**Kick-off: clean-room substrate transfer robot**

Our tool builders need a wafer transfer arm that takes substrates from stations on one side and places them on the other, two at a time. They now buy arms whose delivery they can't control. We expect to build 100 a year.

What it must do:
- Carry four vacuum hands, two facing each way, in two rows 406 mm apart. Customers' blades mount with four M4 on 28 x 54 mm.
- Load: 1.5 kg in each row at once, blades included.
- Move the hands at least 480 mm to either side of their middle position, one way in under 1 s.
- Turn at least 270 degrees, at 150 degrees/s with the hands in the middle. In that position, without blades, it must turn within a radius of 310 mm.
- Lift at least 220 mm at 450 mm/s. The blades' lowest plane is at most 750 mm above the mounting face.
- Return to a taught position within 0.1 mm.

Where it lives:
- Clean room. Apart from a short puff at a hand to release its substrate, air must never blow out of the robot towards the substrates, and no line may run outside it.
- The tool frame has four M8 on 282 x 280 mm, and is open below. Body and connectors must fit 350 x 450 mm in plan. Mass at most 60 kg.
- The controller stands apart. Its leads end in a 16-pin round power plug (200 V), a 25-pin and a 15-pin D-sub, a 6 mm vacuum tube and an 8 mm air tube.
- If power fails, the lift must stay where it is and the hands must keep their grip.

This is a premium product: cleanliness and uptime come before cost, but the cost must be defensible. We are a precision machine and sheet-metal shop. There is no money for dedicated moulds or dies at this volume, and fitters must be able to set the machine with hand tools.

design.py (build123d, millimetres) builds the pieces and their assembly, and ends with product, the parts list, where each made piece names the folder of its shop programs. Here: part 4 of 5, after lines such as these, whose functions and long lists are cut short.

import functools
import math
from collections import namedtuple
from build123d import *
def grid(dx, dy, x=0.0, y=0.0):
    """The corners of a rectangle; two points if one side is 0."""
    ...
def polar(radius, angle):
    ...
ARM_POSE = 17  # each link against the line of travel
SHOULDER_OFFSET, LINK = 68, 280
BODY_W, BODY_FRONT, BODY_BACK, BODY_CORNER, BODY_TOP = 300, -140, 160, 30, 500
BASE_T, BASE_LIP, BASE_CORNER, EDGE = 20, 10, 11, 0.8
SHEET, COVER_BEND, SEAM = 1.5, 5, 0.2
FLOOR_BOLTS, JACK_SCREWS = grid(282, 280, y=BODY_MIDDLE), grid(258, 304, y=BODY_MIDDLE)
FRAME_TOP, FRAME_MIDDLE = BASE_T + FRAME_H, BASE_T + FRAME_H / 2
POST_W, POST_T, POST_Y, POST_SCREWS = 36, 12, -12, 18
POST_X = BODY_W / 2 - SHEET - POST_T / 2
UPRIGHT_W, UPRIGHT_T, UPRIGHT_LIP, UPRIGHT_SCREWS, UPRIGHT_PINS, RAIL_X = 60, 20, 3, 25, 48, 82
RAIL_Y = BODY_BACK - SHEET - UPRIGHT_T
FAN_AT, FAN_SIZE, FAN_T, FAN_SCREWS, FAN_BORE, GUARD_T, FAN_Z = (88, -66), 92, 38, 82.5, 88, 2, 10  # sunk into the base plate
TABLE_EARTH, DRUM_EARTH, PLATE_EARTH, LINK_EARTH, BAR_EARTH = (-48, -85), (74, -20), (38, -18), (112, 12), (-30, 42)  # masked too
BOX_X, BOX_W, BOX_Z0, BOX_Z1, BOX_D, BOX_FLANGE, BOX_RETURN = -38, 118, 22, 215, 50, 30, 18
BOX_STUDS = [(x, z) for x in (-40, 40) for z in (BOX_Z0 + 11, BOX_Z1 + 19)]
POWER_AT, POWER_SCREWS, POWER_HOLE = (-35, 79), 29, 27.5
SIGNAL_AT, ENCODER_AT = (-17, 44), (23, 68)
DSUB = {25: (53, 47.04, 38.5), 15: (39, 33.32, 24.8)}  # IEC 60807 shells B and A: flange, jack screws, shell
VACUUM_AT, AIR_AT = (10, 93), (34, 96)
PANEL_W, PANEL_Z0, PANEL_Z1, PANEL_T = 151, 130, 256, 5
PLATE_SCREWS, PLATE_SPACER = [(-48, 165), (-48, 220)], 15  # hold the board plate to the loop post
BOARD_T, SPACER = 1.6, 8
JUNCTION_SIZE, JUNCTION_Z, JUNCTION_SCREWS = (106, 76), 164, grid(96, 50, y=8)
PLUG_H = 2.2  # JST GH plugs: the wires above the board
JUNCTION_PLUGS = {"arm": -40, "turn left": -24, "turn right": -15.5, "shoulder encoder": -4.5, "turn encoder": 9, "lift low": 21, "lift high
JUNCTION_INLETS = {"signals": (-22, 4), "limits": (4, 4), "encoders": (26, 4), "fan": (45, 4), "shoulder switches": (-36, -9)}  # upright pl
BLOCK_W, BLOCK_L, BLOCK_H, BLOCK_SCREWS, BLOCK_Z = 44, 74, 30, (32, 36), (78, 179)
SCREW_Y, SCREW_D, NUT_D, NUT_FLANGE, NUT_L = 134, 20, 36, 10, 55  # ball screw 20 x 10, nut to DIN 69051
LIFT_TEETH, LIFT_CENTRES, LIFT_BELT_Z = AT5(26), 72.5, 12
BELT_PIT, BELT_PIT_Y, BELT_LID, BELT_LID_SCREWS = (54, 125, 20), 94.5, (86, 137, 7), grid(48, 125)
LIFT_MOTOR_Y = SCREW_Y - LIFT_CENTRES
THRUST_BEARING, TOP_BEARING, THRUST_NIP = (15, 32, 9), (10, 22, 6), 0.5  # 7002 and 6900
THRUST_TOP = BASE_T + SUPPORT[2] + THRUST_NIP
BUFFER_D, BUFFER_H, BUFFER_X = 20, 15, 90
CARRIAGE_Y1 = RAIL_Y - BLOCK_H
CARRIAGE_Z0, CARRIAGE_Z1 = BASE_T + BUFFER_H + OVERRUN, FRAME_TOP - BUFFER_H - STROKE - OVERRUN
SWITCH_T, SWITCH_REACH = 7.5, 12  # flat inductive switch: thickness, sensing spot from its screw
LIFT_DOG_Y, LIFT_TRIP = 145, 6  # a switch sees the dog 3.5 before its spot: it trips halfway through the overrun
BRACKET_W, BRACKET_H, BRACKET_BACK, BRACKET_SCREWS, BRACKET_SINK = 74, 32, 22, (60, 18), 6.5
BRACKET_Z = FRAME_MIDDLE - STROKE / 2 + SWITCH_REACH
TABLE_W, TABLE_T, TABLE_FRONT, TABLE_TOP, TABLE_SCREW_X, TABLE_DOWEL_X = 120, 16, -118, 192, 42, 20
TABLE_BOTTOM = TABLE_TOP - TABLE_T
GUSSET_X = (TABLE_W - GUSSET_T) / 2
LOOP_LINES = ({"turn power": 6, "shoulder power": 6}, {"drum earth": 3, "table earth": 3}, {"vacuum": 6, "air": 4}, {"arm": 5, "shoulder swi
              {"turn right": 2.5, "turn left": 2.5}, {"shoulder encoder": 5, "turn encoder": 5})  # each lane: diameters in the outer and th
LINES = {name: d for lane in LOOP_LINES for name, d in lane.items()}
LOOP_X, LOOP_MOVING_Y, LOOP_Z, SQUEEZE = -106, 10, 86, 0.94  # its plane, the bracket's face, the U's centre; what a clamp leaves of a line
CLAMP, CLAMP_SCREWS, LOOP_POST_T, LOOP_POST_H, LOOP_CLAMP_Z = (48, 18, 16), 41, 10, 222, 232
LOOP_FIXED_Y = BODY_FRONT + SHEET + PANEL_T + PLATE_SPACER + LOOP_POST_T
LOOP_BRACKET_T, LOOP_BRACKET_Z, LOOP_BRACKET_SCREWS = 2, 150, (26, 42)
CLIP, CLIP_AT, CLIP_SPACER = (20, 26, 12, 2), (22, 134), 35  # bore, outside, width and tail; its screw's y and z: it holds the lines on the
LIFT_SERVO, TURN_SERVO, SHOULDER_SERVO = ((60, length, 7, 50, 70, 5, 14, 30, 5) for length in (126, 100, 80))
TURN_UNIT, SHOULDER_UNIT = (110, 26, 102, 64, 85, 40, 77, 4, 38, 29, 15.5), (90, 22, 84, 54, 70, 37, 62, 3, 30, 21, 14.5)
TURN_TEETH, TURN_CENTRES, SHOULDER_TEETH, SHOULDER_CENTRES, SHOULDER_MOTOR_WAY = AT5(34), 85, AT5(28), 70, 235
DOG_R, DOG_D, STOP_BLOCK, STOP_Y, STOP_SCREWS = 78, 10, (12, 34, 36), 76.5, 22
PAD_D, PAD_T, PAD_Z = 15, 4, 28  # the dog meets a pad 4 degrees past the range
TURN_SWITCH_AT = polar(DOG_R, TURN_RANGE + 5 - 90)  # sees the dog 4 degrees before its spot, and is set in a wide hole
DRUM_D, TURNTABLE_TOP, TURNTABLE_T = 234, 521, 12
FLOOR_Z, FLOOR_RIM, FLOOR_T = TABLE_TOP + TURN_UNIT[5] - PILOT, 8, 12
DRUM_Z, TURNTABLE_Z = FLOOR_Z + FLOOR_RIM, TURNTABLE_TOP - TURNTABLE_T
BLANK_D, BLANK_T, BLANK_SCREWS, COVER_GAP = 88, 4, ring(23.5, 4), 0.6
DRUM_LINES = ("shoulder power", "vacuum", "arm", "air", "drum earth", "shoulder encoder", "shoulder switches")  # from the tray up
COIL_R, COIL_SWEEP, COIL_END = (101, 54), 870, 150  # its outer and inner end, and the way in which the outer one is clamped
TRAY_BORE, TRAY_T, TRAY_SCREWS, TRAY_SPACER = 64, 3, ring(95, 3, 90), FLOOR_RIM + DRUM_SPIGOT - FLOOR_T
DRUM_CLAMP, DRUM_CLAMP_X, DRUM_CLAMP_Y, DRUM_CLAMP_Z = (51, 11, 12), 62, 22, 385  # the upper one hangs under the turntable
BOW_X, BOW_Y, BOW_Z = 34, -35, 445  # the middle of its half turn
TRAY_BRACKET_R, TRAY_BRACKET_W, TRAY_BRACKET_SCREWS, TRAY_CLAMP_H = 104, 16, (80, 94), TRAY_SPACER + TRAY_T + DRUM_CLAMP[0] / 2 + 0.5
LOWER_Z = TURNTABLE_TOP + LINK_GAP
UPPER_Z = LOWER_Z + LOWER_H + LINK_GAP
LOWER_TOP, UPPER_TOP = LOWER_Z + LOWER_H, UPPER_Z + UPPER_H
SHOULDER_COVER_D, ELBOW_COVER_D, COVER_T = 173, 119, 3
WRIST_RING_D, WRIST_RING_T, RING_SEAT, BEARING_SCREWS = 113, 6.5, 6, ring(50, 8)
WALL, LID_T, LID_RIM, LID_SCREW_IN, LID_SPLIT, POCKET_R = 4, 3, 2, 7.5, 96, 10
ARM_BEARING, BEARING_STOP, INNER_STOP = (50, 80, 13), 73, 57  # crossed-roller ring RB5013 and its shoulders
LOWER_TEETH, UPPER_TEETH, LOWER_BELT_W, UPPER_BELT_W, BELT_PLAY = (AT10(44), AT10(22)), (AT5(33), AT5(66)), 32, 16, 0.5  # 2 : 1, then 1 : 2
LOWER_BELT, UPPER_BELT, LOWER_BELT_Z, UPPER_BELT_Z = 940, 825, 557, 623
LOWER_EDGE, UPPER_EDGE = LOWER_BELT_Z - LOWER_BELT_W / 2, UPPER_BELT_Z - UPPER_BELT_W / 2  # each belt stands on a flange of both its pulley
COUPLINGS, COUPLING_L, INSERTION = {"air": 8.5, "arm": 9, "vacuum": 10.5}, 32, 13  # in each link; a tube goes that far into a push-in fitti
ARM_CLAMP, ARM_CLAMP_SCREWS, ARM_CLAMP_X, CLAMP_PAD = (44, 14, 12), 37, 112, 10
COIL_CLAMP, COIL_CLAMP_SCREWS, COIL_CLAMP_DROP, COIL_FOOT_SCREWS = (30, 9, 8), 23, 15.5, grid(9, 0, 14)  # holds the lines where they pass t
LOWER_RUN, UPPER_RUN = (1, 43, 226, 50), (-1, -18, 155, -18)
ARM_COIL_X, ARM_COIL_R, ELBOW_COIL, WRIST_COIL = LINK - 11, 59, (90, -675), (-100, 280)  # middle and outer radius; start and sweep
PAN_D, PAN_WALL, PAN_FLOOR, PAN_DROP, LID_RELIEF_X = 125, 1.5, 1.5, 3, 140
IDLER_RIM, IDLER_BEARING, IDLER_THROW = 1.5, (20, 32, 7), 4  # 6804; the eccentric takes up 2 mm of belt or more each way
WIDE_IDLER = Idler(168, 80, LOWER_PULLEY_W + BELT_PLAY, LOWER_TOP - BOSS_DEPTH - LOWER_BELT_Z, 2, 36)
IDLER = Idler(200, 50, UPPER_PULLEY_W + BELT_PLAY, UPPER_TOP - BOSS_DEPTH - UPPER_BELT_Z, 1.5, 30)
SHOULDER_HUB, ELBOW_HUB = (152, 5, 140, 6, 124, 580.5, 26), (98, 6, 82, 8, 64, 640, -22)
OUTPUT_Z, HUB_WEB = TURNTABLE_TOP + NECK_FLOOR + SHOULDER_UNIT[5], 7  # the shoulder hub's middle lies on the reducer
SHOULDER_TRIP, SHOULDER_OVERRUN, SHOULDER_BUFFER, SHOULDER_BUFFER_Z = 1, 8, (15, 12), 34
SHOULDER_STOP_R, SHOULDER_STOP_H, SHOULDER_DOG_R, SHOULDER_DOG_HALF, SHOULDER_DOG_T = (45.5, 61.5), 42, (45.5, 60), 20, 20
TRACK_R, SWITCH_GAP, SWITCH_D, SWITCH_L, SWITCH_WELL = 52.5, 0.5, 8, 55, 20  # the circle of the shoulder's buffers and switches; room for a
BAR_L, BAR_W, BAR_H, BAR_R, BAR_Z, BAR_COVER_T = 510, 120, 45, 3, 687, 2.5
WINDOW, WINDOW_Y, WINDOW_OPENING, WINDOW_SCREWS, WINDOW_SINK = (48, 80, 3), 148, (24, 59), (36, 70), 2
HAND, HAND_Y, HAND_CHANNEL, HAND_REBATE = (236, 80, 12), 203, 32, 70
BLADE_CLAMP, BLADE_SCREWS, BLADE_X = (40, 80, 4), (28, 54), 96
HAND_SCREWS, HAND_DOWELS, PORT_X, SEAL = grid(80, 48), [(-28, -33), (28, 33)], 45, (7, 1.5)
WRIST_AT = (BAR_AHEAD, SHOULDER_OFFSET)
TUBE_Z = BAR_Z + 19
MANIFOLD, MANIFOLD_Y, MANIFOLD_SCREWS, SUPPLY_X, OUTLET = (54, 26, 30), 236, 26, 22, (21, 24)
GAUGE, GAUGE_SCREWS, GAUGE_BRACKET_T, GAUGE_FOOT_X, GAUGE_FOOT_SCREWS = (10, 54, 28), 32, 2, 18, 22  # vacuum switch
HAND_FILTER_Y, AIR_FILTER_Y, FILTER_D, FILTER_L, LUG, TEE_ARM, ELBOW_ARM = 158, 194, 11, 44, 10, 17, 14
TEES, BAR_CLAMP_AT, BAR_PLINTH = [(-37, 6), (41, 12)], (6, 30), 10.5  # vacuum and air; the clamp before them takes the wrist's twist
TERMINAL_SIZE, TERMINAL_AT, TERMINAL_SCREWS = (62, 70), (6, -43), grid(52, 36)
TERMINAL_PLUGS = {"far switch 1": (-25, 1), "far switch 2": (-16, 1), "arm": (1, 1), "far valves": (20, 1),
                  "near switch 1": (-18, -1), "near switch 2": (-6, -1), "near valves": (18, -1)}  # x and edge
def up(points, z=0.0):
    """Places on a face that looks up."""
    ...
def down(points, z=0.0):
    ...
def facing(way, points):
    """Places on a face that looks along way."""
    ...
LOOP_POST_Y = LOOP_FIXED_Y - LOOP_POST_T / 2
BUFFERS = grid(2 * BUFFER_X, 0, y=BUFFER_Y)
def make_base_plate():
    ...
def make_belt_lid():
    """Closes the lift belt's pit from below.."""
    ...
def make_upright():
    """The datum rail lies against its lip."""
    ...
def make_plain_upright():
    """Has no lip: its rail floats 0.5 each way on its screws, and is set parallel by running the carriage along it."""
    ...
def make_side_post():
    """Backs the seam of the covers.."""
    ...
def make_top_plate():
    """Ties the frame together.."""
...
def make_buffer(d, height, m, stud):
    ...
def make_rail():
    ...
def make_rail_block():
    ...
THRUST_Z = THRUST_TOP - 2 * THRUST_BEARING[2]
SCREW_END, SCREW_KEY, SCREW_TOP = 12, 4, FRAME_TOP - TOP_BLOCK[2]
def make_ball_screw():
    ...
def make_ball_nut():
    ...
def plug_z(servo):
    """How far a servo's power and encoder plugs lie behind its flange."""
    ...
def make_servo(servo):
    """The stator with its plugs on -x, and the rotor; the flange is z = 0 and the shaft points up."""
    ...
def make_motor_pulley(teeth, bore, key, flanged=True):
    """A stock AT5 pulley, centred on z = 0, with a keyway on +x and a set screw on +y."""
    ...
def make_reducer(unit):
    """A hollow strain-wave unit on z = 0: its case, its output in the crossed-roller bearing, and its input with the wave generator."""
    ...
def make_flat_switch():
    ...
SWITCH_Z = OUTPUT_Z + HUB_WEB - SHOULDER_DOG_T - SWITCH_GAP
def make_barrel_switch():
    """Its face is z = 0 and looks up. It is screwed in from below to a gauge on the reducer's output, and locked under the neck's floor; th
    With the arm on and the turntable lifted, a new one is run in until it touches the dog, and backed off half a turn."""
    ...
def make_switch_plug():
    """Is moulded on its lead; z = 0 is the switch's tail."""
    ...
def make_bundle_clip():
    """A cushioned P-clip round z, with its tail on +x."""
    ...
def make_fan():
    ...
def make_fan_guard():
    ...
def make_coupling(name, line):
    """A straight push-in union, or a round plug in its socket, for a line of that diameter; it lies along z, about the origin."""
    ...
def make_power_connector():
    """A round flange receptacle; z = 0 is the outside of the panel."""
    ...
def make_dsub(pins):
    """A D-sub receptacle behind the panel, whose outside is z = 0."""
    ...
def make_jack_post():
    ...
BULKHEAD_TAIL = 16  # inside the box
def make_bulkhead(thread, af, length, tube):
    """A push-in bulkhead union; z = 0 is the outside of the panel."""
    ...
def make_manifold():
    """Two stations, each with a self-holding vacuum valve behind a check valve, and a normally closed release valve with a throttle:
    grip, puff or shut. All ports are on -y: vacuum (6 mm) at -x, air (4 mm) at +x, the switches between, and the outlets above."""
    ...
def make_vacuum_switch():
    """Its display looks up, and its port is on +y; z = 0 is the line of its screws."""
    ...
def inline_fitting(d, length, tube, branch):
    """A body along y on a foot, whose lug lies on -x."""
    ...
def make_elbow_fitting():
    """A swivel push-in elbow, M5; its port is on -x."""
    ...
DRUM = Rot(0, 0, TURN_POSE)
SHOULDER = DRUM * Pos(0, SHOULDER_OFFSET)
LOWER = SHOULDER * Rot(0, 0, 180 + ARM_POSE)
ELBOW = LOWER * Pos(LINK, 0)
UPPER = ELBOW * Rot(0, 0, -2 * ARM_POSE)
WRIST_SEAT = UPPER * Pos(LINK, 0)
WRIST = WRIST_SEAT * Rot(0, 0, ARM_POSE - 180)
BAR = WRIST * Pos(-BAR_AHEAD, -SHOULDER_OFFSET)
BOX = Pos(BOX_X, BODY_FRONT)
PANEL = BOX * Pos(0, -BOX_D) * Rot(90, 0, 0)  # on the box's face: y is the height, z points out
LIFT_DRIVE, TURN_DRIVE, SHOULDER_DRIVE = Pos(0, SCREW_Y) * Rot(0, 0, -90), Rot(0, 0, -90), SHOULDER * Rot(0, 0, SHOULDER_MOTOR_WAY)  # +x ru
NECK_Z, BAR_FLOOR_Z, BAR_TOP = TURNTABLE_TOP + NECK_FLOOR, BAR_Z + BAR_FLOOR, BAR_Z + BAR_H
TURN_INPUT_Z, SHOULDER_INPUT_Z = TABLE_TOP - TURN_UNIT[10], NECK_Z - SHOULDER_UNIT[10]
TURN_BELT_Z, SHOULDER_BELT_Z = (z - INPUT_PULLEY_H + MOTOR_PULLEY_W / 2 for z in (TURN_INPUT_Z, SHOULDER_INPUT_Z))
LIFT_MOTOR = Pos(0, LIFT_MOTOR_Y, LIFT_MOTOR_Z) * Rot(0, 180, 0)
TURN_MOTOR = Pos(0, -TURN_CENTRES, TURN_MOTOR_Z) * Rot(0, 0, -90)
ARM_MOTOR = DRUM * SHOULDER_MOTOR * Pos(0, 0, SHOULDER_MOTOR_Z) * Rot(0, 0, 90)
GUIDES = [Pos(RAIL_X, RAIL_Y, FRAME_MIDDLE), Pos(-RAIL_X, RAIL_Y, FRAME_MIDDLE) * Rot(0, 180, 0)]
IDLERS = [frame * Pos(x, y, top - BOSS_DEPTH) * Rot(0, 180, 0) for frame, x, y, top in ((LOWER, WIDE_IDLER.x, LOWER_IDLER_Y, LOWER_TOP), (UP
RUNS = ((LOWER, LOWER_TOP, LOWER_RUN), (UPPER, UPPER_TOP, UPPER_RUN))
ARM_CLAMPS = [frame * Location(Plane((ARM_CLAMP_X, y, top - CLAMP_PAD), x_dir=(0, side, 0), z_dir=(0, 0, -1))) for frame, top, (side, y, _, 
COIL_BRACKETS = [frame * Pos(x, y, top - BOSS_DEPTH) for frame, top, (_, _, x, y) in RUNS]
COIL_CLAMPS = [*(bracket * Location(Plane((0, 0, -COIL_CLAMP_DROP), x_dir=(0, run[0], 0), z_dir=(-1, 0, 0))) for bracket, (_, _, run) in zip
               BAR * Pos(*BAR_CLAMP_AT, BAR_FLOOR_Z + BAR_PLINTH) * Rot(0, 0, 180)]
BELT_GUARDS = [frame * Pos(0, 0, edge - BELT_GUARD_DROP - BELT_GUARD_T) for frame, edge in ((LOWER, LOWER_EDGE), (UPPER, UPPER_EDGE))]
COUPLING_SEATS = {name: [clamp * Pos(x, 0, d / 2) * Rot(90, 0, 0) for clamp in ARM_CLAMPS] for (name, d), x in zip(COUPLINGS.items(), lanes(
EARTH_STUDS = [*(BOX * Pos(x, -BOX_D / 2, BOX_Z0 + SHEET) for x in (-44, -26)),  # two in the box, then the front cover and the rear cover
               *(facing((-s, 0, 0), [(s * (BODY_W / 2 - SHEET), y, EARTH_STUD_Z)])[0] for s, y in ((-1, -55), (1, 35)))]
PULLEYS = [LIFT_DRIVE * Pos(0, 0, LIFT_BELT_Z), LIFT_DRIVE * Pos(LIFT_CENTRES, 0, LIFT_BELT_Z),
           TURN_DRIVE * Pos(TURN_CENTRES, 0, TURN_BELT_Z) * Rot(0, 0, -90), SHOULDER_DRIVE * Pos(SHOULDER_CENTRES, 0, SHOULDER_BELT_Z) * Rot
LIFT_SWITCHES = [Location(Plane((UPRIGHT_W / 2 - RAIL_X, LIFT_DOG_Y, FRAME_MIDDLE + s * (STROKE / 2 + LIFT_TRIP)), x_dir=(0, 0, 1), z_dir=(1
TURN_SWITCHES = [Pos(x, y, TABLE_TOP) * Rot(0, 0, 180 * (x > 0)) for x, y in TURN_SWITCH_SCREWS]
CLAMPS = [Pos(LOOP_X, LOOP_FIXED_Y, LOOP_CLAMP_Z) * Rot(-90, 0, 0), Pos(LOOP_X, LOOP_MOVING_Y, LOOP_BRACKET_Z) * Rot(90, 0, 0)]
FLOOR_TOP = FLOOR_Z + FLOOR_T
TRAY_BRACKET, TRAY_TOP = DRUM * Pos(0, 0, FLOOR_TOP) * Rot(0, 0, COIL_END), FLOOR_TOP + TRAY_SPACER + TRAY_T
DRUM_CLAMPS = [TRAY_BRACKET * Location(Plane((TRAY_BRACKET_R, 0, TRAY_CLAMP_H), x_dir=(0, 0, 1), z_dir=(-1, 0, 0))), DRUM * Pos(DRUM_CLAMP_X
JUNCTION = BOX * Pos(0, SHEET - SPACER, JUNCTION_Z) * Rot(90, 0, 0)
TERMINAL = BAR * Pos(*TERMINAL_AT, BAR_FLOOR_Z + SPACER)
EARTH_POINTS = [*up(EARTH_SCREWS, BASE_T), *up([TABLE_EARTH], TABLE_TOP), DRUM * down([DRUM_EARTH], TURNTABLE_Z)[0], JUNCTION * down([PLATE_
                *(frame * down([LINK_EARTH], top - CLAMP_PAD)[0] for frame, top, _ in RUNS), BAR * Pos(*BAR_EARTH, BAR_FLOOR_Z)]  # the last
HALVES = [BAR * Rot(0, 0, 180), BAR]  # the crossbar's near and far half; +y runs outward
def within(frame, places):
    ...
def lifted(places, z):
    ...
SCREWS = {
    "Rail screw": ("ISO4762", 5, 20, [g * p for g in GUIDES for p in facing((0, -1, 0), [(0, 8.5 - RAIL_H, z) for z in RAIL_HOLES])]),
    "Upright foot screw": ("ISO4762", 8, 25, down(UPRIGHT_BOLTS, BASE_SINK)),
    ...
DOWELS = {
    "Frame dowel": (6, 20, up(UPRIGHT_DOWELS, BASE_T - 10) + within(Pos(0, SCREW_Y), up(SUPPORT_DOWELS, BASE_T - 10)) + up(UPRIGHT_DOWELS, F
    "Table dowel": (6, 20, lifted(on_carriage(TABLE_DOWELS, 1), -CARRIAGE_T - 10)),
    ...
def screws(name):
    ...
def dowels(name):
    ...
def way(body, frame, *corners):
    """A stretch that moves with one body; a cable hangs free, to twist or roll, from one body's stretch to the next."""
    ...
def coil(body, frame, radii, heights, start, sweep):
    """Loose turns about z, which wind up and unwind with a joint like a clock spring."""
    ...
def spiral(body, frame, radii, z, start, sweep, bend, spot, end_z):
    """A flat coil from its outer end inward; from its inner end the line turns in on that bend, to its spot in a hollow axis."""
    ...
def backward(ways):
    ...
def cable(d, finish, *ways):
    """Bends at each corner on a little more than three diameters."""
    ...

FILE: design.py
def cables():
    here, floor_z, plug_y, riser_y = Location(), BASE_T + 2, BODY_FRONT + SHEET - SPACER - BOARD_T - PLUG_H, BODY_FRONT + 11
    orange, black, grey, green = "orange rubber", "black rubber", "grey rubber", "#7a9a20 rubber"
    lead, earth, drain, signal, vacuum, air = (2.5, grey), (3, green), (1.5, green), (5, black), (6, "white plastic"), (4, "blue plastic")
    risers = [name for lane in LOOP_LINES[::-1] for name in lane]
    in_bore = {"vacuum": (3.8, 100), "arm": (3.8, -15), "air": (4.5, -110)}  # radius, and angle from the way out, in the shoulder and the elbow

    def from_board(name, z=108):
        if name in JUNCTION_PLUGS:
            return [(BOX_X + JUNCTION_PLUGS[name], plug_y, height) for height in (JUNCTION_Z - JUNCTION_SIZE[1] / 2, z)]
        x, up_board = JUNCTION_INLETS[name]
        return [(BOX_X + x, plug_y, JUNCTION_Z + up_board), (BOX_X + x, plug_y - 14, JUNCTION_Z + up_board), (BOX_X + x, plug_y - 14, z)]

    def from_box(at, dx=0, dz=0, depth=15):
        return [(BOX_X + at[0] + dx, BODY_FRONT - BOX_D + y, at[1] + dz) for y in (depth, 30)]

    def service_loop(k, start):
        """Gives a line from the connector box 180 of spare length, so that the front cover is drawn off with all of them plugged in."""
        x, low, high = -68 + 7 * k, 36, 75 + 6.5 * k
        return [*start, (x, -105, low), (x, -22, low), (x, -22, high), (x, -100, high)]

    def lane(name):
        """A line's place in a cable clamp: along it, and off the face that it is clamped to."""
        k = next(k for k, lines in enumerate(LOOP_LINES) if name in lines)
        outer = next(iter(LOOP_LINES[k]))
        return lanes(LOOP_LANES)[k], SQUEEZE * (LINES[name] / 2 + (LINES[outer] if name != outer else 0))

    def loop(name, start, *onward, drop=None):
        """Up behind the board plate, over into the post's clamp, round the hanging U and up through the carriage's clamp; then over its bracket, and down to drop."""
        n, (along, off) = risers.index(name), lane(name)
        x, riser_x, crown, moving = LOOP_X + along, -70 + 5.5 * n, BASE_T + LOOP_POST_H + 14 + 7 * n, LOOP_MOVING_Y - off
        arch = [(x, moving, 181 + off), (x, 44 + off, 181 + off), (x, 44 + off, drop)] if drop else [(x, moving, TABLE_TOP + 4)]
        return (way("base", here, *start, (riser_x, riser_y, start[-1][2]), (riser_x, riser_y, crown), (x, LOOP_FIXED_Y + off, crown), (x, LOOP_FIXED_Y + off, LOOP_Z)),
                way("carriage", here, (x, moving, LOOP_Z), *arch, *onward))

    def in_band(name, names):
        """A line's place in a band's clamp, as for lane."""
        return lanes(band_lanes(names))[list(names).index(name)], SQUEEZE * LINES[name] / 2

    def through_drum(name, start, *onward):
        """Up the turn axis, out through the coil to the tray's clamp, and on to the turntable's clamp, with length to lift the turntable 150 off the drum."""
        n, (along, off) = DRUM_LINES.index(name), in_band(name, DRUM_LINES)
        spot, z = polar(7, -25 - (-1) ** n * 360 / 7 * ((n + 1) // 2)), 66 + 6 * [line for line in LINES if line in DRUM_LINES].index(name)
        on_tray, held, high = TRAY_TOP + sum(band_lanes(DRUM_LINES)) / 2 + along, FLOOR_TOP + TRAY_CLAMP_H + along, DRUM_CLAMP_Z - 32
        r, x, y = TRAY_BRACKET_R - off, DRUM_CLAMP_X + along, DRUM_CLAMP_Y - off
        return (*loop(name, start, (*spot, z), (*spot, TURN_BELT_Z - 15), drop=z), *backward(spiral("drum", DRUM, COIL_R, on_tray, COIL_END - 30, 30 - COIL_SWEEP, 19, spot, FLOOR_Z)),
                way("drum", DRUM * Rot(0, 0, COIL_END), (r, -7, held), (r, 7, held)), coil("drum", DRUM, (r, r), (held + 6, high - 22 + along), COIL_END + 20, 60),
                coil("drum", DRUM, (r - 4, x + 2), (high - 22 + along, high + along), COIL_END + 80, 70), coil("drum", DRUM, (x + 2, x), (high + 0.8 * along, high), COIL_END + 150, 45),
                way("drum", DRUM, (x, -2, high), (x, y, high), *((x, y, p) if isinstance(p, int) else p for p in onward)))

    def plug(frame, servo, k, out, front=False):
        """A point out from the outer face of a servo's power (0) or encoder (1) plug, or from its front face."""
        x, z = (-servo[0] / 2 - 6, plug_z(servo)[k] + 8 + out) if front else (-servo[0] / 2 - 12 - out, plug_z(servo)[k])
        return tuple((frame * Pos(x, 6 - 12 * k, z)).position)

    def into_plug(frame, servo, k):
        return [plug(frame, servo, k, out) for out in (24, 0)]

    def through_arm(kind, name, start, corner, *onward):
        """Three lengths, which part at the coupling in each link: to the lower link, through the elbow, and through the wrist."""
        k, (r, angle), d, (along, off) = list(COUPLINGS).index(name), in_bore[name], kind[0], in_band(name, COUPLINGS)
        lane_y, gap, edge = lanes(ARM_LANES)[k], COUPLING_L / 2 - INSERTION, sum(band_lanes(COUPLINGS)) / 2
        held = lambda top: top - CLAMP_PAD - COUPLINGS[name] / 2
        spot = lambda hub, run, turn=0: polar(r, hub[6] + run[0] * angle + turn)

        def to_coupling(body, hub, frame, top, run):
            leave, y = tuple((Rot(0, 0, hub[6]) * Pos(hub[0] / 2 + 4, 6 * run[0] * (k - 1), top - 9.2)).position), run[1] + run[0] * lane_y
            return way(body, frame, (*spot(hub, run), top - 36), (*spot(hub, run), top - 9.2), leave, (ARM_CLAMP_X - 22, y, held(top)), (ARM_CLAMP_X - gap, y, held(top)))

        def from_coupling(body, z, frame, top, run):
            """Down past the belt, through the coil's clamp, and under the guard."""
            y, x, down_y = run[1] + run[0] * lane_y, run[2] - off, run[3] + run[0] * along
            return way(body, frame, (ARM_CLAMP_X + gap, y, held(top)), (ARM_CLAMP_X + 18, y, held(top)), (x, down_y, held(top)), (x, down_y, z), (x + 3.3 * d + 1, down_y, z))
        x, y = spot(SHOULDER_HUB, LOWER_RUN, 180 + ARM_POSE)
        bow = DRUM_CLAMP_X + in_band(name, DRUM_LINES)[0] - BOW_X
        to_shoulder = (*through_drum(name, start, BOW_Z, (BOW_X + bow, BOW_Y / 2, BOW_Z)), coil("drum", DRUM * Pos(BOW_X, BOW_Y), (bow, bow), (BOW_Z, BOW_Z), 0, -180),
                       way("drum", DRUM, (BOW_X - bow, BOW_Y, BOW_Z), (10 + 6 * k, 18, BOW_Z), (x, y + SHOULDER_OFFSET, 438 + 12 * k), (x, y + SHOULDER_OFFSET, SHOULDER_BELT_Z - 12)))
        (x, y), z, middle = spot(ELBOW_HUB, UPPER_RUN, -70), LOWER_Z - PAN_DROP + PAN_FLOOR + edge + along, Pos(ARM_COIL_X, 0)
        radii = ARM_COIL_R, ARM_COIL_R - max(band_lanes(COUPLINGS)) * abs(ELBOW_COIL[1]) / 360
        elbow = from_coupling("lower link", z, *RUNS[0]), *spiral("lower link", LOWER * middle, radii, z, *ELBOW_COIL, 20, (LINK - ARM_COIL_X + x, y), z + 25)
        z, inward = UPPER_Z + LID_T + d / 2 + 0.2, in_band("vacuum", COUPLINGS)[0] - along
        radii, (x, y) = (ARM_COIL_R - inward, ARM_COIL_R - inward - 2 * edge * WRIST_COIL[1] / 360), polar(along, -55)
        wrist = from_coupling("upper link", z, *RUNS[1]), *spiral("upper link", UPPER * middle, radii, z, *WRIST_COIL, 24 - inward, (LINK - ARM_COIL_X + x, y), z + 22)
        x, z = BAR_CLAMP_AT[0] - along, BAR_FLOOR_Z + BAR_PLINTH + off
        to_clamp = *((WRIST_AT[0] - along, WRIST_AT[1], height) for height in (BAR_Z - 10, z)), (x, BAR_CLAMP_AT[1] + 9, z)
        return [cable(*kind, *to_shoulder, to_coupling("lower link", SHOULDER_HUB, *RUNS[0])), cable(*kind, *elbow, to_coupling("upper link", ELBOW_HUB, *RUNS[1])),
                cable(*kind, *wrist, way("crossbar", BAR, *to_clamp, (x, corner, z), *onward))]

    def terminal(name, out):
        x, side = TERMINAL_PLUGS[name]
        return TERMINAL_AT[0] + x, TERMINAL_AT[1] + side * (TERMINAL_SIZE[1] / 2 + out), BAR_FLOOR_Z + SPACER + BOARD_T + PLUG_H

    def in_bar(kind, *corners, frame=BAR):
        return cable(*kind, way("crossbar", frame, *[(*p, TUBE_Z)[:3] for p in corners]))

    def in_base(kind, *corners):
        return cable(*kind, way("base", here, *corners))

    def limit(k):
        """The last corners of a lead that ends in the tail of a limit switch."""
        return [tuple(((LIFT_SWITCHES + TURN_SWITCHES)[k] * Pos(-10 - out, 0, SWITCH_T / 2)).position) for out in (33, 0)]

    def lug(place, dx, dy, out=16):
        """From a ring terminal's rim outward."""
        return [tuple((place * Pos(dx * r, dy * r, 2)).position) for r in (4.5, out)]

    def along_floor(name, x):
        return [*from_board(name, 70), (BOX_X + JUNCTION_PLUGS[name], -124, floor_z), (x, -20, floor_z), (x, 100, floor_z)]

    rail_x, arm_motor, splitter = UPRIGHT_W / 2 - RAIL_X + 4, DRUM.inverse() * ARM_MOTOR, (72, 45, 450)
    lift_power, lift_encoder = plug(LIFT_MOTOR, LIFT_SERVO, 0, 84), plug(LIFT_MOTOR, LIFT_SERVO, 1, 94, True)
    floor_lugs, (table_lug, drum_lug, plate_lug, _, _, bar_lug), studs = EARTH_POINTS[:6], EARTH_POINTS[6:], EARTH_STUDS
    tails = [[(x, y + SHOULDER_OFFSET, z) for z in (SWITCH_Z - SWITCH_L, splitter[2] + 10)] for x, y in SHOULDER_SWITCHES]
    found = [
        in_base((7, orange), *from_box(POWER_AT, 6, -5), (-39, -105, 30), (-39, -10, 30), (lift_power[0], -10, 30), lift_power, plug(LIFT_MOTOR, LIFT_SERVO, 0, 0)),  # its spare length lies on the floor
        in_base(signal, *from_board("lift encoder", 85), (8, -122, floor_z + 1), (lift_encoder[0], -55, floor_z + 1), (lift_encoder[0], -20, lift_encoder[2]), lift_encoder, plug(LIFT_MOTOR, LIFT_SERVO, 1, 0, True)),
        cable(LINES["turn power"], orange, *loop("turn power", service_loop(1, from_box(POWER_AT, 2, 6)), (-15, -18, 59), *into_plug(TURN_MOTOR, TURN_SERVO, 0), drop=59)),
        cable(*signal, *loop("turn encoder", from_board("turn encoder"), *into_plug(TURN_MOTOR, TURN_SERVO, 1), drop=52)),
        cable(LINES["shoulder power"], orange, *through_drum("shoulder power", service_loop(0, from_box(POWER_AT, -5, -3)), 414, (-38, -70, 454), *into_plug(arm_motor, SHOULDER_SERVO, 0))),
        cable(*signal, *through_drum("shoulder encoder", from_board("shoulder encoder"), 410, (60, -50, 410), (-45, -66, 410), *into_plug(arm_motor, SHOULDER_SERVO, 1))),
        # the three switches in the neck share one cable, by a moulded splitter with a screw plug for each
        cable(LINES["shoulder switches"], grey, *through_drum("shoulder switches", from_board("shoulder switches", 100), 410, (94, 20, 430), (92, 45, 450), splitter)),
        *(cable(*lead, way("drum", DRUM, *tail, *more, splitter)) for tail, more in zip(tails, ([(60, 62, 454)], [(10, 95, 452), (50, 48, 450)], []))),
        in_base(lead, *along_floor("lift low", -56), (rail_x, 128, floor_z), (rail_x, LIFT_DOG_Y, 60), *limit(0)),
        in_base(lead, *along_floor("lift high", -53), (rail_x + 3, 130, floor_z), (rail_x, 135, 100), (rail_x, 135, 300), *limit(1)),
        cable(*lead, *loop("turn left", from_board("turn left", 117), *limit(2))),
        cable(*lead, *loop("turn right", from_board("turn right", 114), (-60, 20, 110), (72, 20, 110), (72, TURN_SWITCH_AT[1], 165), *limit(3), drop=110)),
        *(cable(1.2, colour, way("base", Pos(dx, 0), *from_board("fan", 80), (7, -124, 80), (34, -120, 45), (34, -107, 45), (FAN_AT[0] - FAN_SIZE / 2 - dx, -107, 45 + dx))) for colour, dx in (("red rubber", 0), (black, 1.3))),
        # Each earth wire has its own ring terminals. Those of the box and the covers are long enough for the covers to be drawn off.
        in_base(earth, from_box(POWER_AT, -9, 5)[0], (BOX_X + POWER_AT[0] - 9, -147, POWER_AT[1] + 5), *lug(studs[0], 0, 1, 18)[::-1]),
        in_base(earth, *lug(studs[1], 0, 1, 18), (14, -147, 26), (14, -147, 47), (-64, -147, 47), (-64, -120, 47), (-65, -105, floor_z), *lug(floor_lugs[0], 0, -1)[::-1]),
        in_base(earth, tuple(studs[2].position + (2, 0, -4.5)), (2 + SHEET - BODY_W / 2, -55, floor_z), (-130, -40, floor_z), (-130, 125, floor_z), *lug(floor_lugs[3], 0, 1, 95)[::-1]),
        in_base(earth, tuple(studs[3].position + (-2, 0, -4.5)), (BODY_W / 2 - SHEET - 2, 35, floor_z), (95, 40, floor_z), *lug(floor_lugs[4], 0, -1, 22)[::-1]),
        cable(*earth, *loop("table earth", [*lug(floor_lugs[2], 0, -1), (-20.5, -40, floor_z + 6)], *lug(table_lug, -1, 0, 22)[::-1])),
        cable(*earth, *through_drum("drum earth", [*lug(floor_lugs[1], 0, -1), (-26, -15, floor_z + 3)], 470, *lug(DRUM.inverse() * drum_lug, 0, -1, 18)[::-1])),
        # The arm cable's screen drains the crossbar, and from its plugs' shells each link.
        in_bar(drain, terminal("arm", 0), terminal("arm", 6), (-18, 12, BAR_FLOOR_Z + 2), *lug(BAR.inverse() * bar_lug, 0, -1)[::-1]),
        *(cable(*drain, way(body, frame * Pos(ARM_CLAMP_X, 0, top - CLAMP_PAD), (14, run[1], 0), (14, run[1] - 7 * run[0], 3), (18, LINK_EARTH[1], 1), (10, LINK_EARTH[1], -2), (4.5, LINK_EARTH[1], -2)))
          for body, (frame, top, run) in zip(("lower link", "upper link"), RUNS)),
        in_base(earth, *lug(plate_lug, 0, 1, 100), (20, -133, floor_z), *lug(floor_lugs[5], -1, 0)[::-1]),
        *through_arm(signal, "arm", from_board("arm", 93), 14, terminal("arm", 0)),
        *through_arm(vacuum, "vacuum", service_loop(2, from_box(VACUUM_AT, depth=BULKHEAD_TAIL - INSERTION)), TEES[0][1], (TEES[0][0] + TEE_ARM - INSERTION, TEES[0][1], TUBE_Z)),
        *through_arm(air, "air", service_loop(3, from_box(AIR_AT, depth=BULKHEAD_TAIL - INSERTION)), TEES[1][1], (TEES[1][0] - TEE_ARM + INSERTION, TEES[1][1], TUBE_Z)),
    ]
    for k, (name, (x, z), dx) in enumerate((("signals", SIGNAL_AT, -8), ("limits", SIGNAL_AT, 8), ("encoders", ENCODER_AT, -4))):  # their spare length lies round the box
        (bx, bz), low, high = JUNCTION_INLETS[name], -164 + 4.5 * k, -182 + 4.5 * k
        found.append(cable(4, black, way("base", Pos(BOX_X, 0), (x + dx, BODY_FRONT - BOX_D + 12, z), (x + dx, low, z), (52, low, z + 8 * k), (52, high, 200), (bx, high, 200), (bx, high, JUNCTION_Z + bz), (bx, plug_y, JUNCTION_Z + bz))))
    (vx, vy), (ax, ay), tee_in, filter_in, port_y = *TEES, TEE_ARM - INSERTION, FILTER_L / 2 - INSERTION, MANIFOLD_Y - MANIFOLD[1] / 2 + INSERTION
    found += [  # the supplies cross over in the near half, whose manifold is turned round
        in_bar(vacuum, (vx, vy + tee_in), (vx, 75), (-SUPPLY_X, 105), (-SUPPLY_X, port_y)),
        in_bar(vacuum, (vx, vy - tee_in), (vx, -92), (SUPPLY_X, -108), (SUPPLY_X, -port_y)),
        in_bar(air, (ax, ay + tee_in), (ax, 75), (SUPPLY_X, 105), (SUPPLY_X, AIR_FILTER_Y - filter_in)),
        in_bar(air, (ax, ay - tee_in), (ax, -15), (46, -92, TUBE_Z - 7), (-SUPPLY_X, -108, TUBE_Z - 7), (-SUPPLY_X, -150), (-SUPPLY_X, filter_in - AIR_FILTER_Y)),
    ]
    gauge_x, outlet_z, lead_z = (GAUGE[0] + GAUGE_BRACKET_T) / 2, BAR_FLOOR_Z + OUTLET[1], TUBE_Z + 12
    for half, name, s in zip(HALVES, ("near", "far"), (-1, 1)):
        found += [in_bar(air, (SUPPLY_X, AIR_FILTER_Y + filter_in), (SUPPLY_X, port_y), frame=half),
                  in_bar(lead, terminal(f"{name} valves", 0), terminal(f"{name} valves", 6), (30, terminal(f"{name} valves", 22)[1], lead_z + 5), (s * 38, s * 120, lead_z + 5), (s * 38, s * MANIFOLD_Y, lead_z + 3), (s * MANIFOLD[0] / 2, s * MANIFOLD_Y, lead_z + 3))]
        for k, side in enumerate((-1, 1)):
            switch, tail = f"{name} switch {k + 1}", s * (WINDOW_Y - GAUGE[1] / 2)
            found += [
                in_bar(air, (side * OUTLET[0], port_y, outlet_z), (side * OUTLET[0], 121, outlet_z), (side * PORT_X, 121), (side * PORT_X, HAND_FILTER_Y - filter_in), frame=half),
                in_bar(air, (side * PORT_X, HAND_FILTER_Y + filter_in), (side * PORT_X, HAND_Y - ELBOW_ARM + INSERTION), frame=half),
                in_bar(air, (side * gauge_x, WINDOW_Y + GAUGE[1] / 2 - INSERTION), (side * gauge_x, port_y), frame=half),
                in_bar(lead, terminal(switch, 0), terminal(switch, 5), (side * gauge_x, terminal(switch, 20)[1], lead_z), (side * gauge_x, tail, lead_z)),
            ]
    return found


if __name__ == "__main__":
    side_post, ring_half, cable_clamp, gusset = make_side_post(), make_ring_half(), make_cable_clamp(), make_gusset()
    drum_clamp, coil_clamp, coil_bracket, switch_plug, tray_spacer = make_drum_clamp(), make_coil_clamp(), make_coil_bracket(), make_switch_plug(), make_tube(3.2, 8, TRAY_SPACER)
    arm_clamp, barrel_switch, shoulder_buffer, plate_spacer = make_arm_clamp(), make_barrel_switch(), make_buffer(*SHOULDER_BUFFER, 4, 6), make_tube(4.3, 8, PLATE_SPACER)
    air_coupling, arm_plug, vacuum_coupling = make_coupling("air", 4), make_coupling("arm", 5), make_coupling("vacuum", 6)
    window, hand_plate, blade_clamp, switch_bracket = make_window(), make_hand_plate(), make_blade_clamp(), make_switch_bracket()
    rail, rail_block, flat_switch, jack_post, o_ring = make_rail(), make_rail_block(), make_flat_switch(), make_jack_post(), make_o_ring()
    buffer, pad, spacer = make_buffer(BUFFER_D, BUFFER_H, 6, 10), make_buffer(PAD_D, PAD_T, 4, 5), make_tube(3.2, 6, SPACER)
    nut_3, nut_4, nut_6, flange_nut = make_nut(3, 5.5, 2.4), make_nut(4, 7, 3.2), make_nut(6, 10, 5.2), make_flange_nut()
    stud, earth_stud, toothed_washer, earth_lug = make_weld_stud(3, 8), make_weld_stud(4, 8), make_tube(4.3, 8, TOOTHED_T), make_tube(4.3, 9, LUG_T)
    lift_stator, lift_rotor = make_servo(LIFT_SERVO)
    turn_stator, turn_rotor = make_servo(TURN_SERVO)
    shoulder_stator, shoulder_rotor = make_servo(SHOULDER_SERVO)
    turn_case, turn_output, turn_input = make_reducer(TURN_UNIT)
    shoulder_case, shoulder_output, shoulder_input = make_reducer(SHOULDER_UNIT)
    thrust_inner, thrust_outer = make_races(THRUST_BEARING, 20.5)
    top_inner, top_outer = make_races(TOP_BEARING, 13.8)
    arm_inner, arm_outer = make_races(ARM_BEARING, 63)
    idler_inner, idler_outer = make_races(IDLER_BEARING, 24.4)
    manifold, vacuum_switch, elbow_fitting, line_filter = make_manifold(), make_vacuum_switch(), make_elbow_fitting(), inline_fitting(FILTER_D, FILTER_L, 4, 0)
    thrust_seats = up([(0, SCREW_Y)], THRUST_Z) + up([(0, SCREW_Y)], THRUST_Z + THRUST_BEARING[2])
    arm_seats = [ELBOW * Pos(0, 0, LOWER_BEARING_Z), WRIST_SEAT * Pos(0, 0, UPPER_BEARING_Z)]
    idler_seats = [place * Pos(0, 0, z) for place, idler in zip(IDLERS, (WIDE_IDLER, IDLER)) for z in idler_bearings(idler)]
    neck_switches = within(SHOULDER, up(SHOULDER_SWITCHES, SWITCH_Z))

    assembly = Compound(children=[
        Location() * make_base_plate(),  # Base plate-1
        Pos(0, BELT_PIT_Y) * make_belt_lid(),  # Belt lid-1
        GUIDES[0] * make_upright(),  # Upright-1
        GUIDES[1] * make_plain_upright(),  # Plain upright-1
        *[Pos(x, POST_Y, BASE_T) * side_post for x in (-POST_X, POST_X)],  # Side post
        Pos(0, 0, FRAME_TOP) * make_top_plate(),  # Top plate-1
        Pos(LOOP_X, LOOP_POST_Y, BASE_T) * make_loop_post(),  # Loop post-1
        *[place * cable_clamp for place in CLAMPS],  # Cable clamp

        *[place * drum_clamp for place in DRUM_CLAMPS],  # Drum clamp
        *[place * coil_clamp for place in COIL_CLAMPS],  # Coil clamp
        *[place * coil_bracket for place in COIL_BRACKETS],  # Coil bracket
        *[clamp * place * nut_3 for clamp in CLAMPS[1:] + DRUM_CLAMPS for place in down(grid(CLAMP_SCREWS, 0), -LOOP_BRACKET_T)],  # Clamp nut
        *[clamp * place * nut_3 for clamp in COIL_CLAMPS[:2] for place in down(grid(COIL_CLAMP_SCREWS, 0), -LOOP_BRACKET_T)],  # Clamp nut
        Pos(0, 0, BASE_T) * make_front_cover(),  # Front cover-1
        Pos(0, 0, BASE_T) * make_rear_cover(),  # Rear cover-1
        Pos(0, 0, BODY_TOP - SHEET) * make_front_top(),  # Front top-1
        Pos(0, 0, BODY_TOP - SHEET) * make_rear_top(),  # Rear top-1
        *[Pos(0, 0, BODY_TOP) * Rot(0, 0, a) * ring_half for a in (0, 180)],  # Ring half
        *[place * nut_6 for place in up(JACK_SCREWS, BASE_T)],  # Levelling nut
        Pos(*FAN_AT, FAN_Z) * make_fan_guard(),  # Fan guard-1
        Pos(*FAN_AT, FAN_Z + GUARD_T) * make_fan(),  # Fan-1
        *[place * earth_stud for place in EARTH_STUDS],  # Earth stud
        *[place * toothed_washer for place in EARTH_POINTS + lifted(EARTH_STUDS, STUD_FLANGE)],  # Earth washer
        *[place * earth_lug for place in lifted(EARTH_POINTS, TOOTHED_T) + lifted(EARTH_STUDS, STUD_FLANGE + TOOTHED_T)],  # Earth lug
        *[place * nut_4 for place in lifted(EARTH_STUDS, STUD_FLANGE + TOOTHED_T + LUG_T)],  # Earth nut
        BOX * make_connector_box(),  # Connector box-1
        *[place * stud for place in within(PANEL, down(BOX_STUDS, -BOX_D))],  # Box stud
        *[place * flange_nut for place in within(PANEL, down(BOX_STUDS, -SHEET - BOX_D))],  # Box nut
        JUNCTION * Pos(0, 0, -SPACER - PANEL_T) * make_board_plate(),  # Board plate-1
        *[place * plate_spacer for place in within(PANEL, down(PLATE_SCREWS, -BOX_D - SHEET - PANEL_T))],  # Plate spacer
        JUNCTION * make_junction_board(),  # Junction board-1
        *[place * spacer for place in within(JUNCTION, down(JUNCTION_SCREWS))],  # Earth spacer
        *[place * spacer for place in within(TERMINAL, down(TERMINAL_SCREWS))],  # Spacer
        PANEL * Pos(*POWER_AT) * make_power_connector(),  # Power connector-1
        *[place * nut_3 for place in within(PANEL, down(grid(POWER_SCREWS, POWER_SCREWS, *POWER_AT), -SHEET))],  # Connector nut
        PANEL * Pos(*SIGNAL_AT) * make_dsub(25),  # Signal connector-1
        PANEL * Pos(*ENCODER_AT) * make_dsub(15),  # Encoder connector-1
        *[place * jack_post for place in within(PANEL, up(grid(DSUB[25][1], 0, *SIGNAL_AT) + grid(DSUB[15][1], 0, *ENCODER_AT)))],  # Jack post
        PANEL * Pos(*VACUUM_AT) * make_bulkhead(10, 12, 16, 6),  # Vacuum port-1
        PANEL * Pos(*AIR_AT) * make_bulkhead(14, 17, 22, 8),  # Air port-1
        PANEL * down([VACUUM_AT], -SHEET)[0] * make_nut(10, 16, 5),  # Vacuum port nut-1
        PANEL * down([AIR_AT], -SHEET)[0] * make_nut(14, 21, 7),  # Air port nut-1
        *[place * rail for place in GUIDES],  # Rail
        *[Pos(x, RAIL_Y, z) * rail_block for x in (RAIL_X, -RAIL_X) for z in BLOCK_Z],  # Rail block
        *[place * buffer for place in up(BUFFERS, BASE_T) + down(BUFFERS, FRAME_TOP)],  # Lift buffer
        *[place * flat_switch for place in LIFT_SWITCHES + TURN_SWITCHES],  # Limit switch
        *[place * flange_nut for place in down(TURN_SWITCH_SCREWS, TABLE_BOTTOM)],  # Turn switch nut
        Pos(0, SCREW_Y, BASE_T) * make_screw_support(),  # Screw support-1
        Pos(0, SCREW_Y, THRUST_TOP) * make_bearing_cap(),  # Bearing cap-1
        *[place * thrust_inner for place in thrust_seats],  # Thrust bearing inner
        *[place * thrust_outer for place in thrust_seats],  # Thrust bearing outer
        Pos(0, SCREW_Y, SCREW_TOP) * make_bearing_block(),  # Bearing block-1
        Pos(0, SCREW_Y, SCREW_TOP) * top_inner,  # Top bearing inner-1
        Pos(0, SCREW_Y, SCREW_TOP) * top_outer,  # Top bearing outer-1
        LIFT_DRIVE * make_ball_screw(),  # Ball screw-1
        Pos(0, SCREW_Y, BRACKET_Z - BRACKET_H / 2) * make_ball_nut(),  # Ball nut-1
        Pos(0, SCREW_Y, THRUST_Z - LOCK_NUT_H) * make_lock_nut(),  # Lock nut-1
        PULLEYS[0] * make_motor_pulley(LIFT_TEETH, SCREW_END, SCREW_KEY, flanged=False),  # Screw pulley-1
        PULLEYS[1] * make_motor_pulley(LIFT_TEETH, LIFT_SERVO[6], LIFT_SERVO[8]),  # Lift motor pulley-1
        PULLEYS[0] * motor_belt(LIFT_TEETH, LIFT_CENTRES, (0, 0)),  # Lift belt-1
        Pos(0, LIFT_MOTOR_Y, BASE_T) * make_motor_plate(),  # Motor plate-1
        LIFT_MOTOR * lift_stator,  # Lift stator-1
        LIFT_MOTOR * Rot(0, 0, -90) * lift_rotor,  # Lift rotor-1
        Pos(0, CARRIAGE_Y1, CARRIAGE_Z0) * Rot(90, 0, 0) * make_carriage_plate(),  # Carriage plate-1
        Pos(0, SCREW_Y, BRACKET_Z) * make_nut_bracket(),  # Nut bracket-1
        Pos(0, 0, TABLE_BOTTOM) * make_table(),  # Table-1
        *[Location(Plane.YZ) * Pos(0, TABLE_BOTTOM, x) * gusset for x in (-GUSSET_X, GUSSET_X)],  # Gusset
        Pos(0, 0, LOOP_BRACKET_Z) * make_loop_bracket(),  # Loop bracket-1
        Pos(0, 0, CLIP_AT[1]) * make_bundle_clip(),  # Bundle clip-1
        facing((1, 0, 0), [(CLIP[1] / 2, *CLIP_AT)])[0] * make_tube(4.3, 8, CLIP_SPACER),  # Clip spacer-1
        Pos(0, STOP_Y, TABLE_TOP) * make_turn_stop(),  # Turn stop-1
        *[facing((s, 0, 0), [(s * STOP_BLOCK[0] / 2, STOP_Y, TABLE_TOP + PAD_Z)])[0] * pad for s in (-1, 1)],  # Turn pad
        Pos(0, -TURN_CENTRES, TABLE_BOTTOM) * Rot(0, 180, 0) * make_turn_bridge(),  # Turn bridge-1
        TURN_MOTOR * turn_stator,  # Turn stator-1
        TURN_MOTOR * Rot(0, 0, -90) * turn_rotor,  # Turn rotor-1
        PULLEYS[2] * make_motor_pulley(TURN_TEETH, TURN_SERVO[6], TURN_SERVO[8]),  # Turn motor pulley-1
        TURN_DRIVE * Pos(0, 0, TURN_BELT_Z) * motor_belt(TURN_TEETH, TURN_CENTRES),  # Turn belt-1
        TURN_DRIVE * Pos(0, 0, TURN_INPUT_Z) * make_turn_input_pulley(),  # Turn input pulley-1
        Pos(0, 0, TABLE_TOP) * turn_case,  # Turn reducer case-1
        DRUM * Pos(0, 0, TABLE_TOP) * turn_output,  # Turn reducer output-1
        TURN_DRIVE * Pos(0, 0, TABLE_TOP) * turn_input,  # Turn wave generator-1
        DRUM * Pos(0, 0, FLOOR_Z) * make_drum_floor(),  # Drum floor-1
        DRUM * Pos(0, 0, FLOOR_TOP) * make_turn_sleeve(),  # Turn sleeve-1
        *[place * tray_spacer for place in within(DRUM, up(TRAY_SCREWS, FLOOR_TOP))],  # Tray spacer
        DRUM * Pos(0, 0, TRAY_TOP - TRAY_T) * make_coil_tray(),  # Coil tray-1
        TRAY_BRACKET * make_tray_bracket(),  # Tray bracket-1
        DRUM * Pos(0, 0, DRUM_Z) * make_drum(),  # Drum-1
        DRUM * Pos(0, 0, TURNTABLE_Z) * make_turntable(),  # Turntable-1
        DRUM * Pos(0, 0, TURNTABLE_Z) * make_drum_bracket(),  # Drum bracket-1
        DRUM * Pos(0, -SHOULDER_OFFSET, TURNTABLE_TOP - BLANK_T) * make_blanking_cover(),  # Blanking cover-1
        SHOULDER * Pos(0, 0, TURNTABLE_TOP) * make_shoulder_pulley(),  # Shoulder pulley-1
        SHOULDER * Pos(0, 0, TURNTABLE_TOP) * make_shoulder_belt_ring(),  # Shoulder belt ring-1
        SHOULDER * Pos(0, 0, NECK_Z) * shoulder_case,  # Shoulder reducer case-1
        LOWER * Pos(0, 0, NECK_Z) * shoulder_output,  # Shoulder reducer output-1
        SHOULDER_DRIVE * Pos(0, 0, NECK_Z) * shoulder_input,  # Shoulder wave generator-1
        SHOULDER * Pos(0, 0, NECK_Z) * make_shoulder_stop(),  # Shoulder stop-1
        *[place * shoulder_buffer for place in within(SHOULDER * Pos(0, 0, NECK_Z), SHOULDER_BUFFERS)],  # Shoulder buffer
        neck_switches[0] * barrel_switch,  # Home switch-1
        *[place * barrel_switch for place in neck_switches[1:]],  # Shoulder limit switch
        *[place * switch_plug for place in lifted(neck_switches, -SWITCH_L)],  # Switch plug
        SHOULDER_DRIVE * Pos(0, 0, SHOULDER_INPUT_Z) * make_shoulder_input_pulley(),  # Shoulder input pulley-1
        SHOULDER_DRIVE * Pos(0, 0, SHOULDER_BELT_Z) * motor_belt(SHOULDER_TEETH, SHOULDER_CENTRES),  # Shoulder belt-1
        PULLEYS[3] * make_motor_pulley(SHOULDER_TEETH, SHOULDER_SERVO[6], SHOULDER_SERVO[8]),  # Shoulder motor pulley-1
        DRUM * SHOULDER_MOTOR * Pos(0, 0, TURNTABLE_Z) * Rot(0, 180, 0) * make_shoulder_bridge(),  # Shoulder bridge-1
        ARM_MOTOR * shoulder_stator,  # Shoulder stator-1
        ARM_MOTOR * Rot(0, 0, 90) * shoulder_rotor,  # Shoulder rotor-1
        LOWER * Pos(0, 0, LOWER_Z) * make_lower_link(),  # Lower link-1
        LOWER * Pos(0, 0, LOWER_Z) * make_shoulder_lid(),  # Shoulder lid-1
        LOWER * Pos(0, 0, LOWER_Z) * make_lower_lid(),  # Lower lid-1
        LOWER * Pos(0, 0, LOWER_Z + LID_T) * make_shoulder_collar(),  # Shoulder collar-1
        LOWER * Pos(0, 0, OUTPUT_Z) * make_shoulder_hub(),  # Shoulder hub-1
        LOWER * Pos(0, 0, OUTPUT_Z + HUB_WEB - SHOULDER_DOG_T) * make_shoulder_dog(),  # Shoulder dog-1
        LOWER * Pos(0, 0, OUTPUT_Z + HUB_WEB) * make_shoulder_sleeve(),  # Shoulder sleeve-1
        LOWER * Pos(0, 0, LOWER_TOP - COVER_T) * make_shoulder_cover(),  # Shoulder cover-1
        LOWER * Pos(0, 0, LOWER_BELT_Z) * make_belt(LOWER_TEETH[0], arm_wheels(LOWER_TEETH, WIDE_IDLER, LOWER_IDLER_Y), LOWER_BELT_W, (-180 - ARM_POSE, -2 * ARM_POSE)),  # Lower belt-1
        IDLERS[0] * make_wide_idler_pin(),  # Wide idler pin-1
        IDLERS[0] * Pos(0, 0, WIDE_IDLER.drop - WIDE_IDLER.width / 2 - IDLER_RIM) * make_wide_idler_roller(),  # Wide idler roller-1
        IDLERS[1] * make_idler_pin(),  # Idler pin-1
        IDLERS[1] * Pos(0, 0, IDLER.drop - IDLER.width / 2 - IDLER_RIM) * make_idler_roller(),  # Idler roller-1
        *[place * idler_inner for place in idler_seats],  # Idler bearing inner
        *[place * idler_outer for place in idler_seats],  # Idler bearing outer
        *[place * arm_clamp for place in ARM_CLAMPS],  # Arm clamp
        BELT_GUARDS[0] * make_lower_belt_guard(),  # Lower belt guard-1
        BELT_GUARDS[1] * make_upper_belt_guard(),  # Upper belt guard-1
        *[place * air_coupling for place in COUPLING_SEATS["air"]],  # Air coupling
        *[place * arm_plug for place in COUPLING_SEATS["arm"]],  # Arm plug
        *[place * vacuum_coupling for place in COUPLING_SEATS["vacuum"]],  # Vacuum coupling
        *[place * arm_inner for place in arm_seats],  # Arm bearing inner
        *[place * arm_outer for place in arm_seats],  # Arm bearing outer
        ELBOW * Pos(0, 0, LOWER_TOP - RING_SEAT) * make_fixed_pulley(),  # Fixed pulley-1
        ELBOW * Pos(0, 0, LOWER_TOP) * make_elbow_belt_ring(),  # Elbow belt ring-1
        UPPER * Pos(0, 0, LOWER_BEARING_Z) * make_elbow_spindle(),  # Elbow spindle-1
        UPPER * Pos(0, 0, LOWER_BEARING_Z) * make_elbow_pulley(),  # Elbow pulley-1
        UPPER * Pos(0, 0, LOWER_EDGE) * make_elbow_flange(),  # Elbow flange-1
        UPPER * Pos(0, 0, UPPER_Z) * make_upper_link(),  # Upper link-1
        UPPER * Pos(0, 0, UPPER_Z) * make_elbow_lid(),  # Elbow lid-1
        UPPER * Pos(0, 0, UPPER_Z) * make_upper_lid(),  # Upper lid-1
        UPPER * Pos(0, 0, UPPER_Z + LID_T) * make_elbow_collar(),  # Elbow collar-1
        UPPER * Pos(0, 0, ELBOW_HUB[5]) * make_elbow_hub(),  # Elbow hub-1
        UPPER * Pos(0, 0, ELBOW_HUB[5] + ELBOW_HUB[1]) * make_elbow_sleeve(),  # Elbow sleeve-1
        UPPER * Pos(0, 0, UPPER_TOP - COVER_T) * make_elbow_cover(),  # Elbow cover-1
        UPPER * Pos(0, 0, UPPER_BELT_Z) * make_belt(UPPER_TEETH[0], arm_wheels(UPPER_TEETH, IDLER, UPPER_IDLER_Y), UPPER_BELT_W, (2 * ARM_POSE, ARM_POSE - 180)),  # Upper belt-1
        WRIST_SEAT * Pos(0, 0, UPPER_TOP - RING_SEAT) * make_wrist_ring(),  # Wrist ring-1
        WRIST * Pos(0, 0, UPPER_BEARING_Z) * make_wrist_spindle(),  # Wrist spindle-1
        WRIST * Pos(0, 0, UPPER_BEARING_Z) * make_wrist_pulley(),  # Wrist pulley-1
        WRIST * Pos(0, 0, UPPER_EDGE) * make_wrist_flange(),  # Wrist flange-1
        WRIST * Pos(0, 0, BAR_Z + 3) * make_wrist_sleeve(),  # Wrist sleeve-1
        BAR * Pos(0, 0, BAR_Z) * make_crossbar_beam(),  # Crossbar beam-1
        BAR * Pos(0, 0, BAR_TOP - BAR_COVER_T) * make_crossbar_cover(),  # Crossbar cover-1
        *[half * Pos(0, WINDOW_Y, BAR_TOP) * window for half in HALVES],  # Window
        *[half * Pos(0, HAND_Y, BAR_Z - HAND[2]) * hand_plate for half in HALVES],  # Hand plate
        *[half * Pos(0, HAND_Y, BAR_Z - HAND[2]) * Rot(0, 0, a) * Pos(BLADE_X, 0) * blade_clamp for half in HALVES for a in (0, 180)],  # Blade clamp
        *[place * o_ring for place in within(BAR, up(PORTS, BAR_Z - 0.4 * SEAL[1]))],  # O-ring
        *[BAR * Pos(x, y, BAR_FLOOR_Z) * Rot(0, 0, math.copysign(90, y)) * elbow_fitting for x, y in PORTS],  # Elbow fitting
        *[half * Pos(0, MANIFOLD_Y, BAR_FLOOR_Z) * manifold for half in HALVES],  # Valve manifold
        *[half * Pos(0, WINDOW_Y, BAR_FLOOR_Z) * switch_bracket for half in HALVES],  # Switch bracket

        *[half * Pos(s * (GAUGE[0] + GAUGE_BRACKET_T) / 2, WINDOW_Y, BAR_FLOOR_Z + GAUGE_Z) * vacuum_switch for half in HALVES for s in (-1, 1)],  # Vacuum switch
        *[place * Pos(0, 0, -2 * GAUGE[0] - GAUGE_BRACKET_T) * Rot(180, 0, 0) * nut_3 for place in SCREWS["Vacuum switch screw"][3]],  # Vacuum switch nut
        *[place * line_filter for place in within(BAR, lifted(HAND_FILTERS, BAR_FLOOR_Z))],  # Vacuum filter
        *[place * line_filter for place in within(BAR, lifted(AIR_FILTERS, BAR_FLOOR_Z))],  # Air filter
        BAR * TEE_SEATS[0] * Pos(0, 0, BAR_FLOOR_Z) * inline_fitting(11, 2 * TEE_ARM, 6, TEE_ARM),  # Vacuum tee-1
        BAR * TEE_SEATS[1] * Pos(0, 0, BAR_FLOOR_Z) * inline_fitting(9, 2 * TEE_ARM, 4, TEE_ARM),  # Air tee-1
        TERMINAL * make_terminal_board(),  # Terminal board-1
        *screws("Rail screw"),  # Rail screw
        *screws("Upright foot screw"),  # Upright foot screw
        *screws("Upright head screw"),  # Upright head screw
        *screws("Post foot screw"),  # Post foot screw
        *screws("Post head screw"),  # Post head screw
        *screws("Levelling screw"),  # Levelling screw
        *screws("Support screw"),  # Support screw
        *screws("Cap screw"),  # Cap screw
        *screws("Motor plate screw"),  # Motor plate screw
        *screws("Motor screw"),  # Motor screw
        *screws("Set screw"),  # Set screw
        *screws("Fan screw"),  # Fan screw
        *screws("Earth screw"),  # Earth screw
        *screws("Drain screw"),  # Drain screw
        *screws("Board plate screw"),  # Board plate screw
        *screws("Drum bracket screw"),  # Drum bracket screw
        *screws("Belt lid screw"),  # Belt lid screw
        *screws("Lift switch screw"),  # Lift switch screw
        *screws("Turn switch screw"),  # Turn switch screw
        *screws("Clamp screw"),  # Clamp screw
        *screws("Drum clamp screw"),  # Drum clamp screw
        *screws("Coil clamp screw"),  # Coil clamp screw
        *screws("Coil bracket screw"),  # Coil bracket screw
        *screws("Guard screw"),  # Guard screw
        *screws("Clip screw"),  # Clip screw
        *screws("Tray screw"),  # Tray screw
        *screws("Tray bracket screw"),  # Tray bracket screw
        *screws("Sleeve screw"),  # Sleeve screw
        *screws("Side screw"),  # Side screw
        *screws("Top screw"),  # Top screw
        *screws("Ring screw"),  # Ring screw
        *screws("Panel screw"),  # Panel screw
        *screws("Connector screw"),  # Connector screw
        *screws("Junction screw"),  # Junction screw
        *screws("Block screw"),  # Block screw
        *screws("Nut screw"),  # Nut screw
        *screws("Nut bracket screw"),  # Nut bracket screw
        *screws("Table screw"),  # Table screw
        *screws("Gusset screw"),  # Gusset screw
        *screws("Loop bracket screw"),  # Loop bracket screw
        *screws("Turn bridge screw"),  # Turn bridge screw
        *screws("Turn reducer screw"),  # Turn reducer screw
        *screws("Turn stop screw"),  # Turn stop screw
        *screws("Input pulley screw"),  # Input pulley screw
        *screws("Drum floor screw"),  # Drum floor screw
        *screws("Drum screw"),  # Drum screw
        *screws("Blanking screw"),  # Blanking screw
        *screws("Neck screw"),  # Neck screw
        *screws("Shoulder reducer screw"),  # Shoulder reducer screw
        *screws("Shoulder stop screw"),  # Shoulder stop screw
        *screws("Shoulder dog screw"),  # Shoulder dog screw
        *screws("Shoulder bridge screw"),  # Shoulder bridge screw
        *screws("Shoulder motor screw"),  # Shoulder motor screw
        *screws("Shoulder output screw"),  # Shoulder output screw
        *screws("Shoulder hub screw"),  # Shoulder hub screw
        *screws("Elbow hub screw"),  # Elbow hub screw
        *screws("Stem screw"),  # Stem screw
        *screws("Bearing ring screw"),  # Bearing ring screw
        *screws("Elbow pulley screw"),  # Elbow pulley screw
        *screws("Wrist pulley screw"),  # Wrist pulley screw
        *screws("Idler screw"),  # Idler screw
        *screws("Wide idler screw"),  # Wide idler screw
        *screws("Collar screw"),  # Collar screw
        *screws("Arm clamp screw"),  # Arm clamp screw
        *screws("Lid screw"),  # Lid screw
        *screws("Cover screw"),  # Cover screw
        *screws("Beam screw"),  # Beam screw
        *screws("Blade screw"),  # Blade screw
        *screws("Window screw"),  # Window screw
        *screws("Manifold screw"),  # Manifold screw
        *screws("Fitting screw"),  # Fitting screw
        *screws("Vacuum switch screw"),  # Vacuum switch screw
        *screws("Terminal screw"),  # Terminal screw
        *dowels("Frame dowel"),  # Frame dowel
        *dowels("Table dowel"),  # Table dowel
        *dowels("Lift dog"),  # Lift dog
        *dowels("Turn dog"),  # Turn dog
        *dowels("Stop dowel"),  # Stop dowel
        *dowels("Dog dowel"),  # Dog dowel
        *dowels("Spindle dowel"),  # Spindle dowel
        *dowels("Stem dowel"),  # Stem dowel
        *dowels("Neck dowel"),  # Neck dowel
        *dowels("Hand dowel"),  # Hand dowel
    ])

    def copies(name, *numbers):
        """Copies of a piece by number; with no number, all of a screw or dowel, or the only one."""
        return [f"{name}-{k + 1}" for k in range(len({**SCREWS, **DOWELS}.get(name, [[0]])[-1]))] if not numbers else [f"{name}-{k}" for k in numbers]
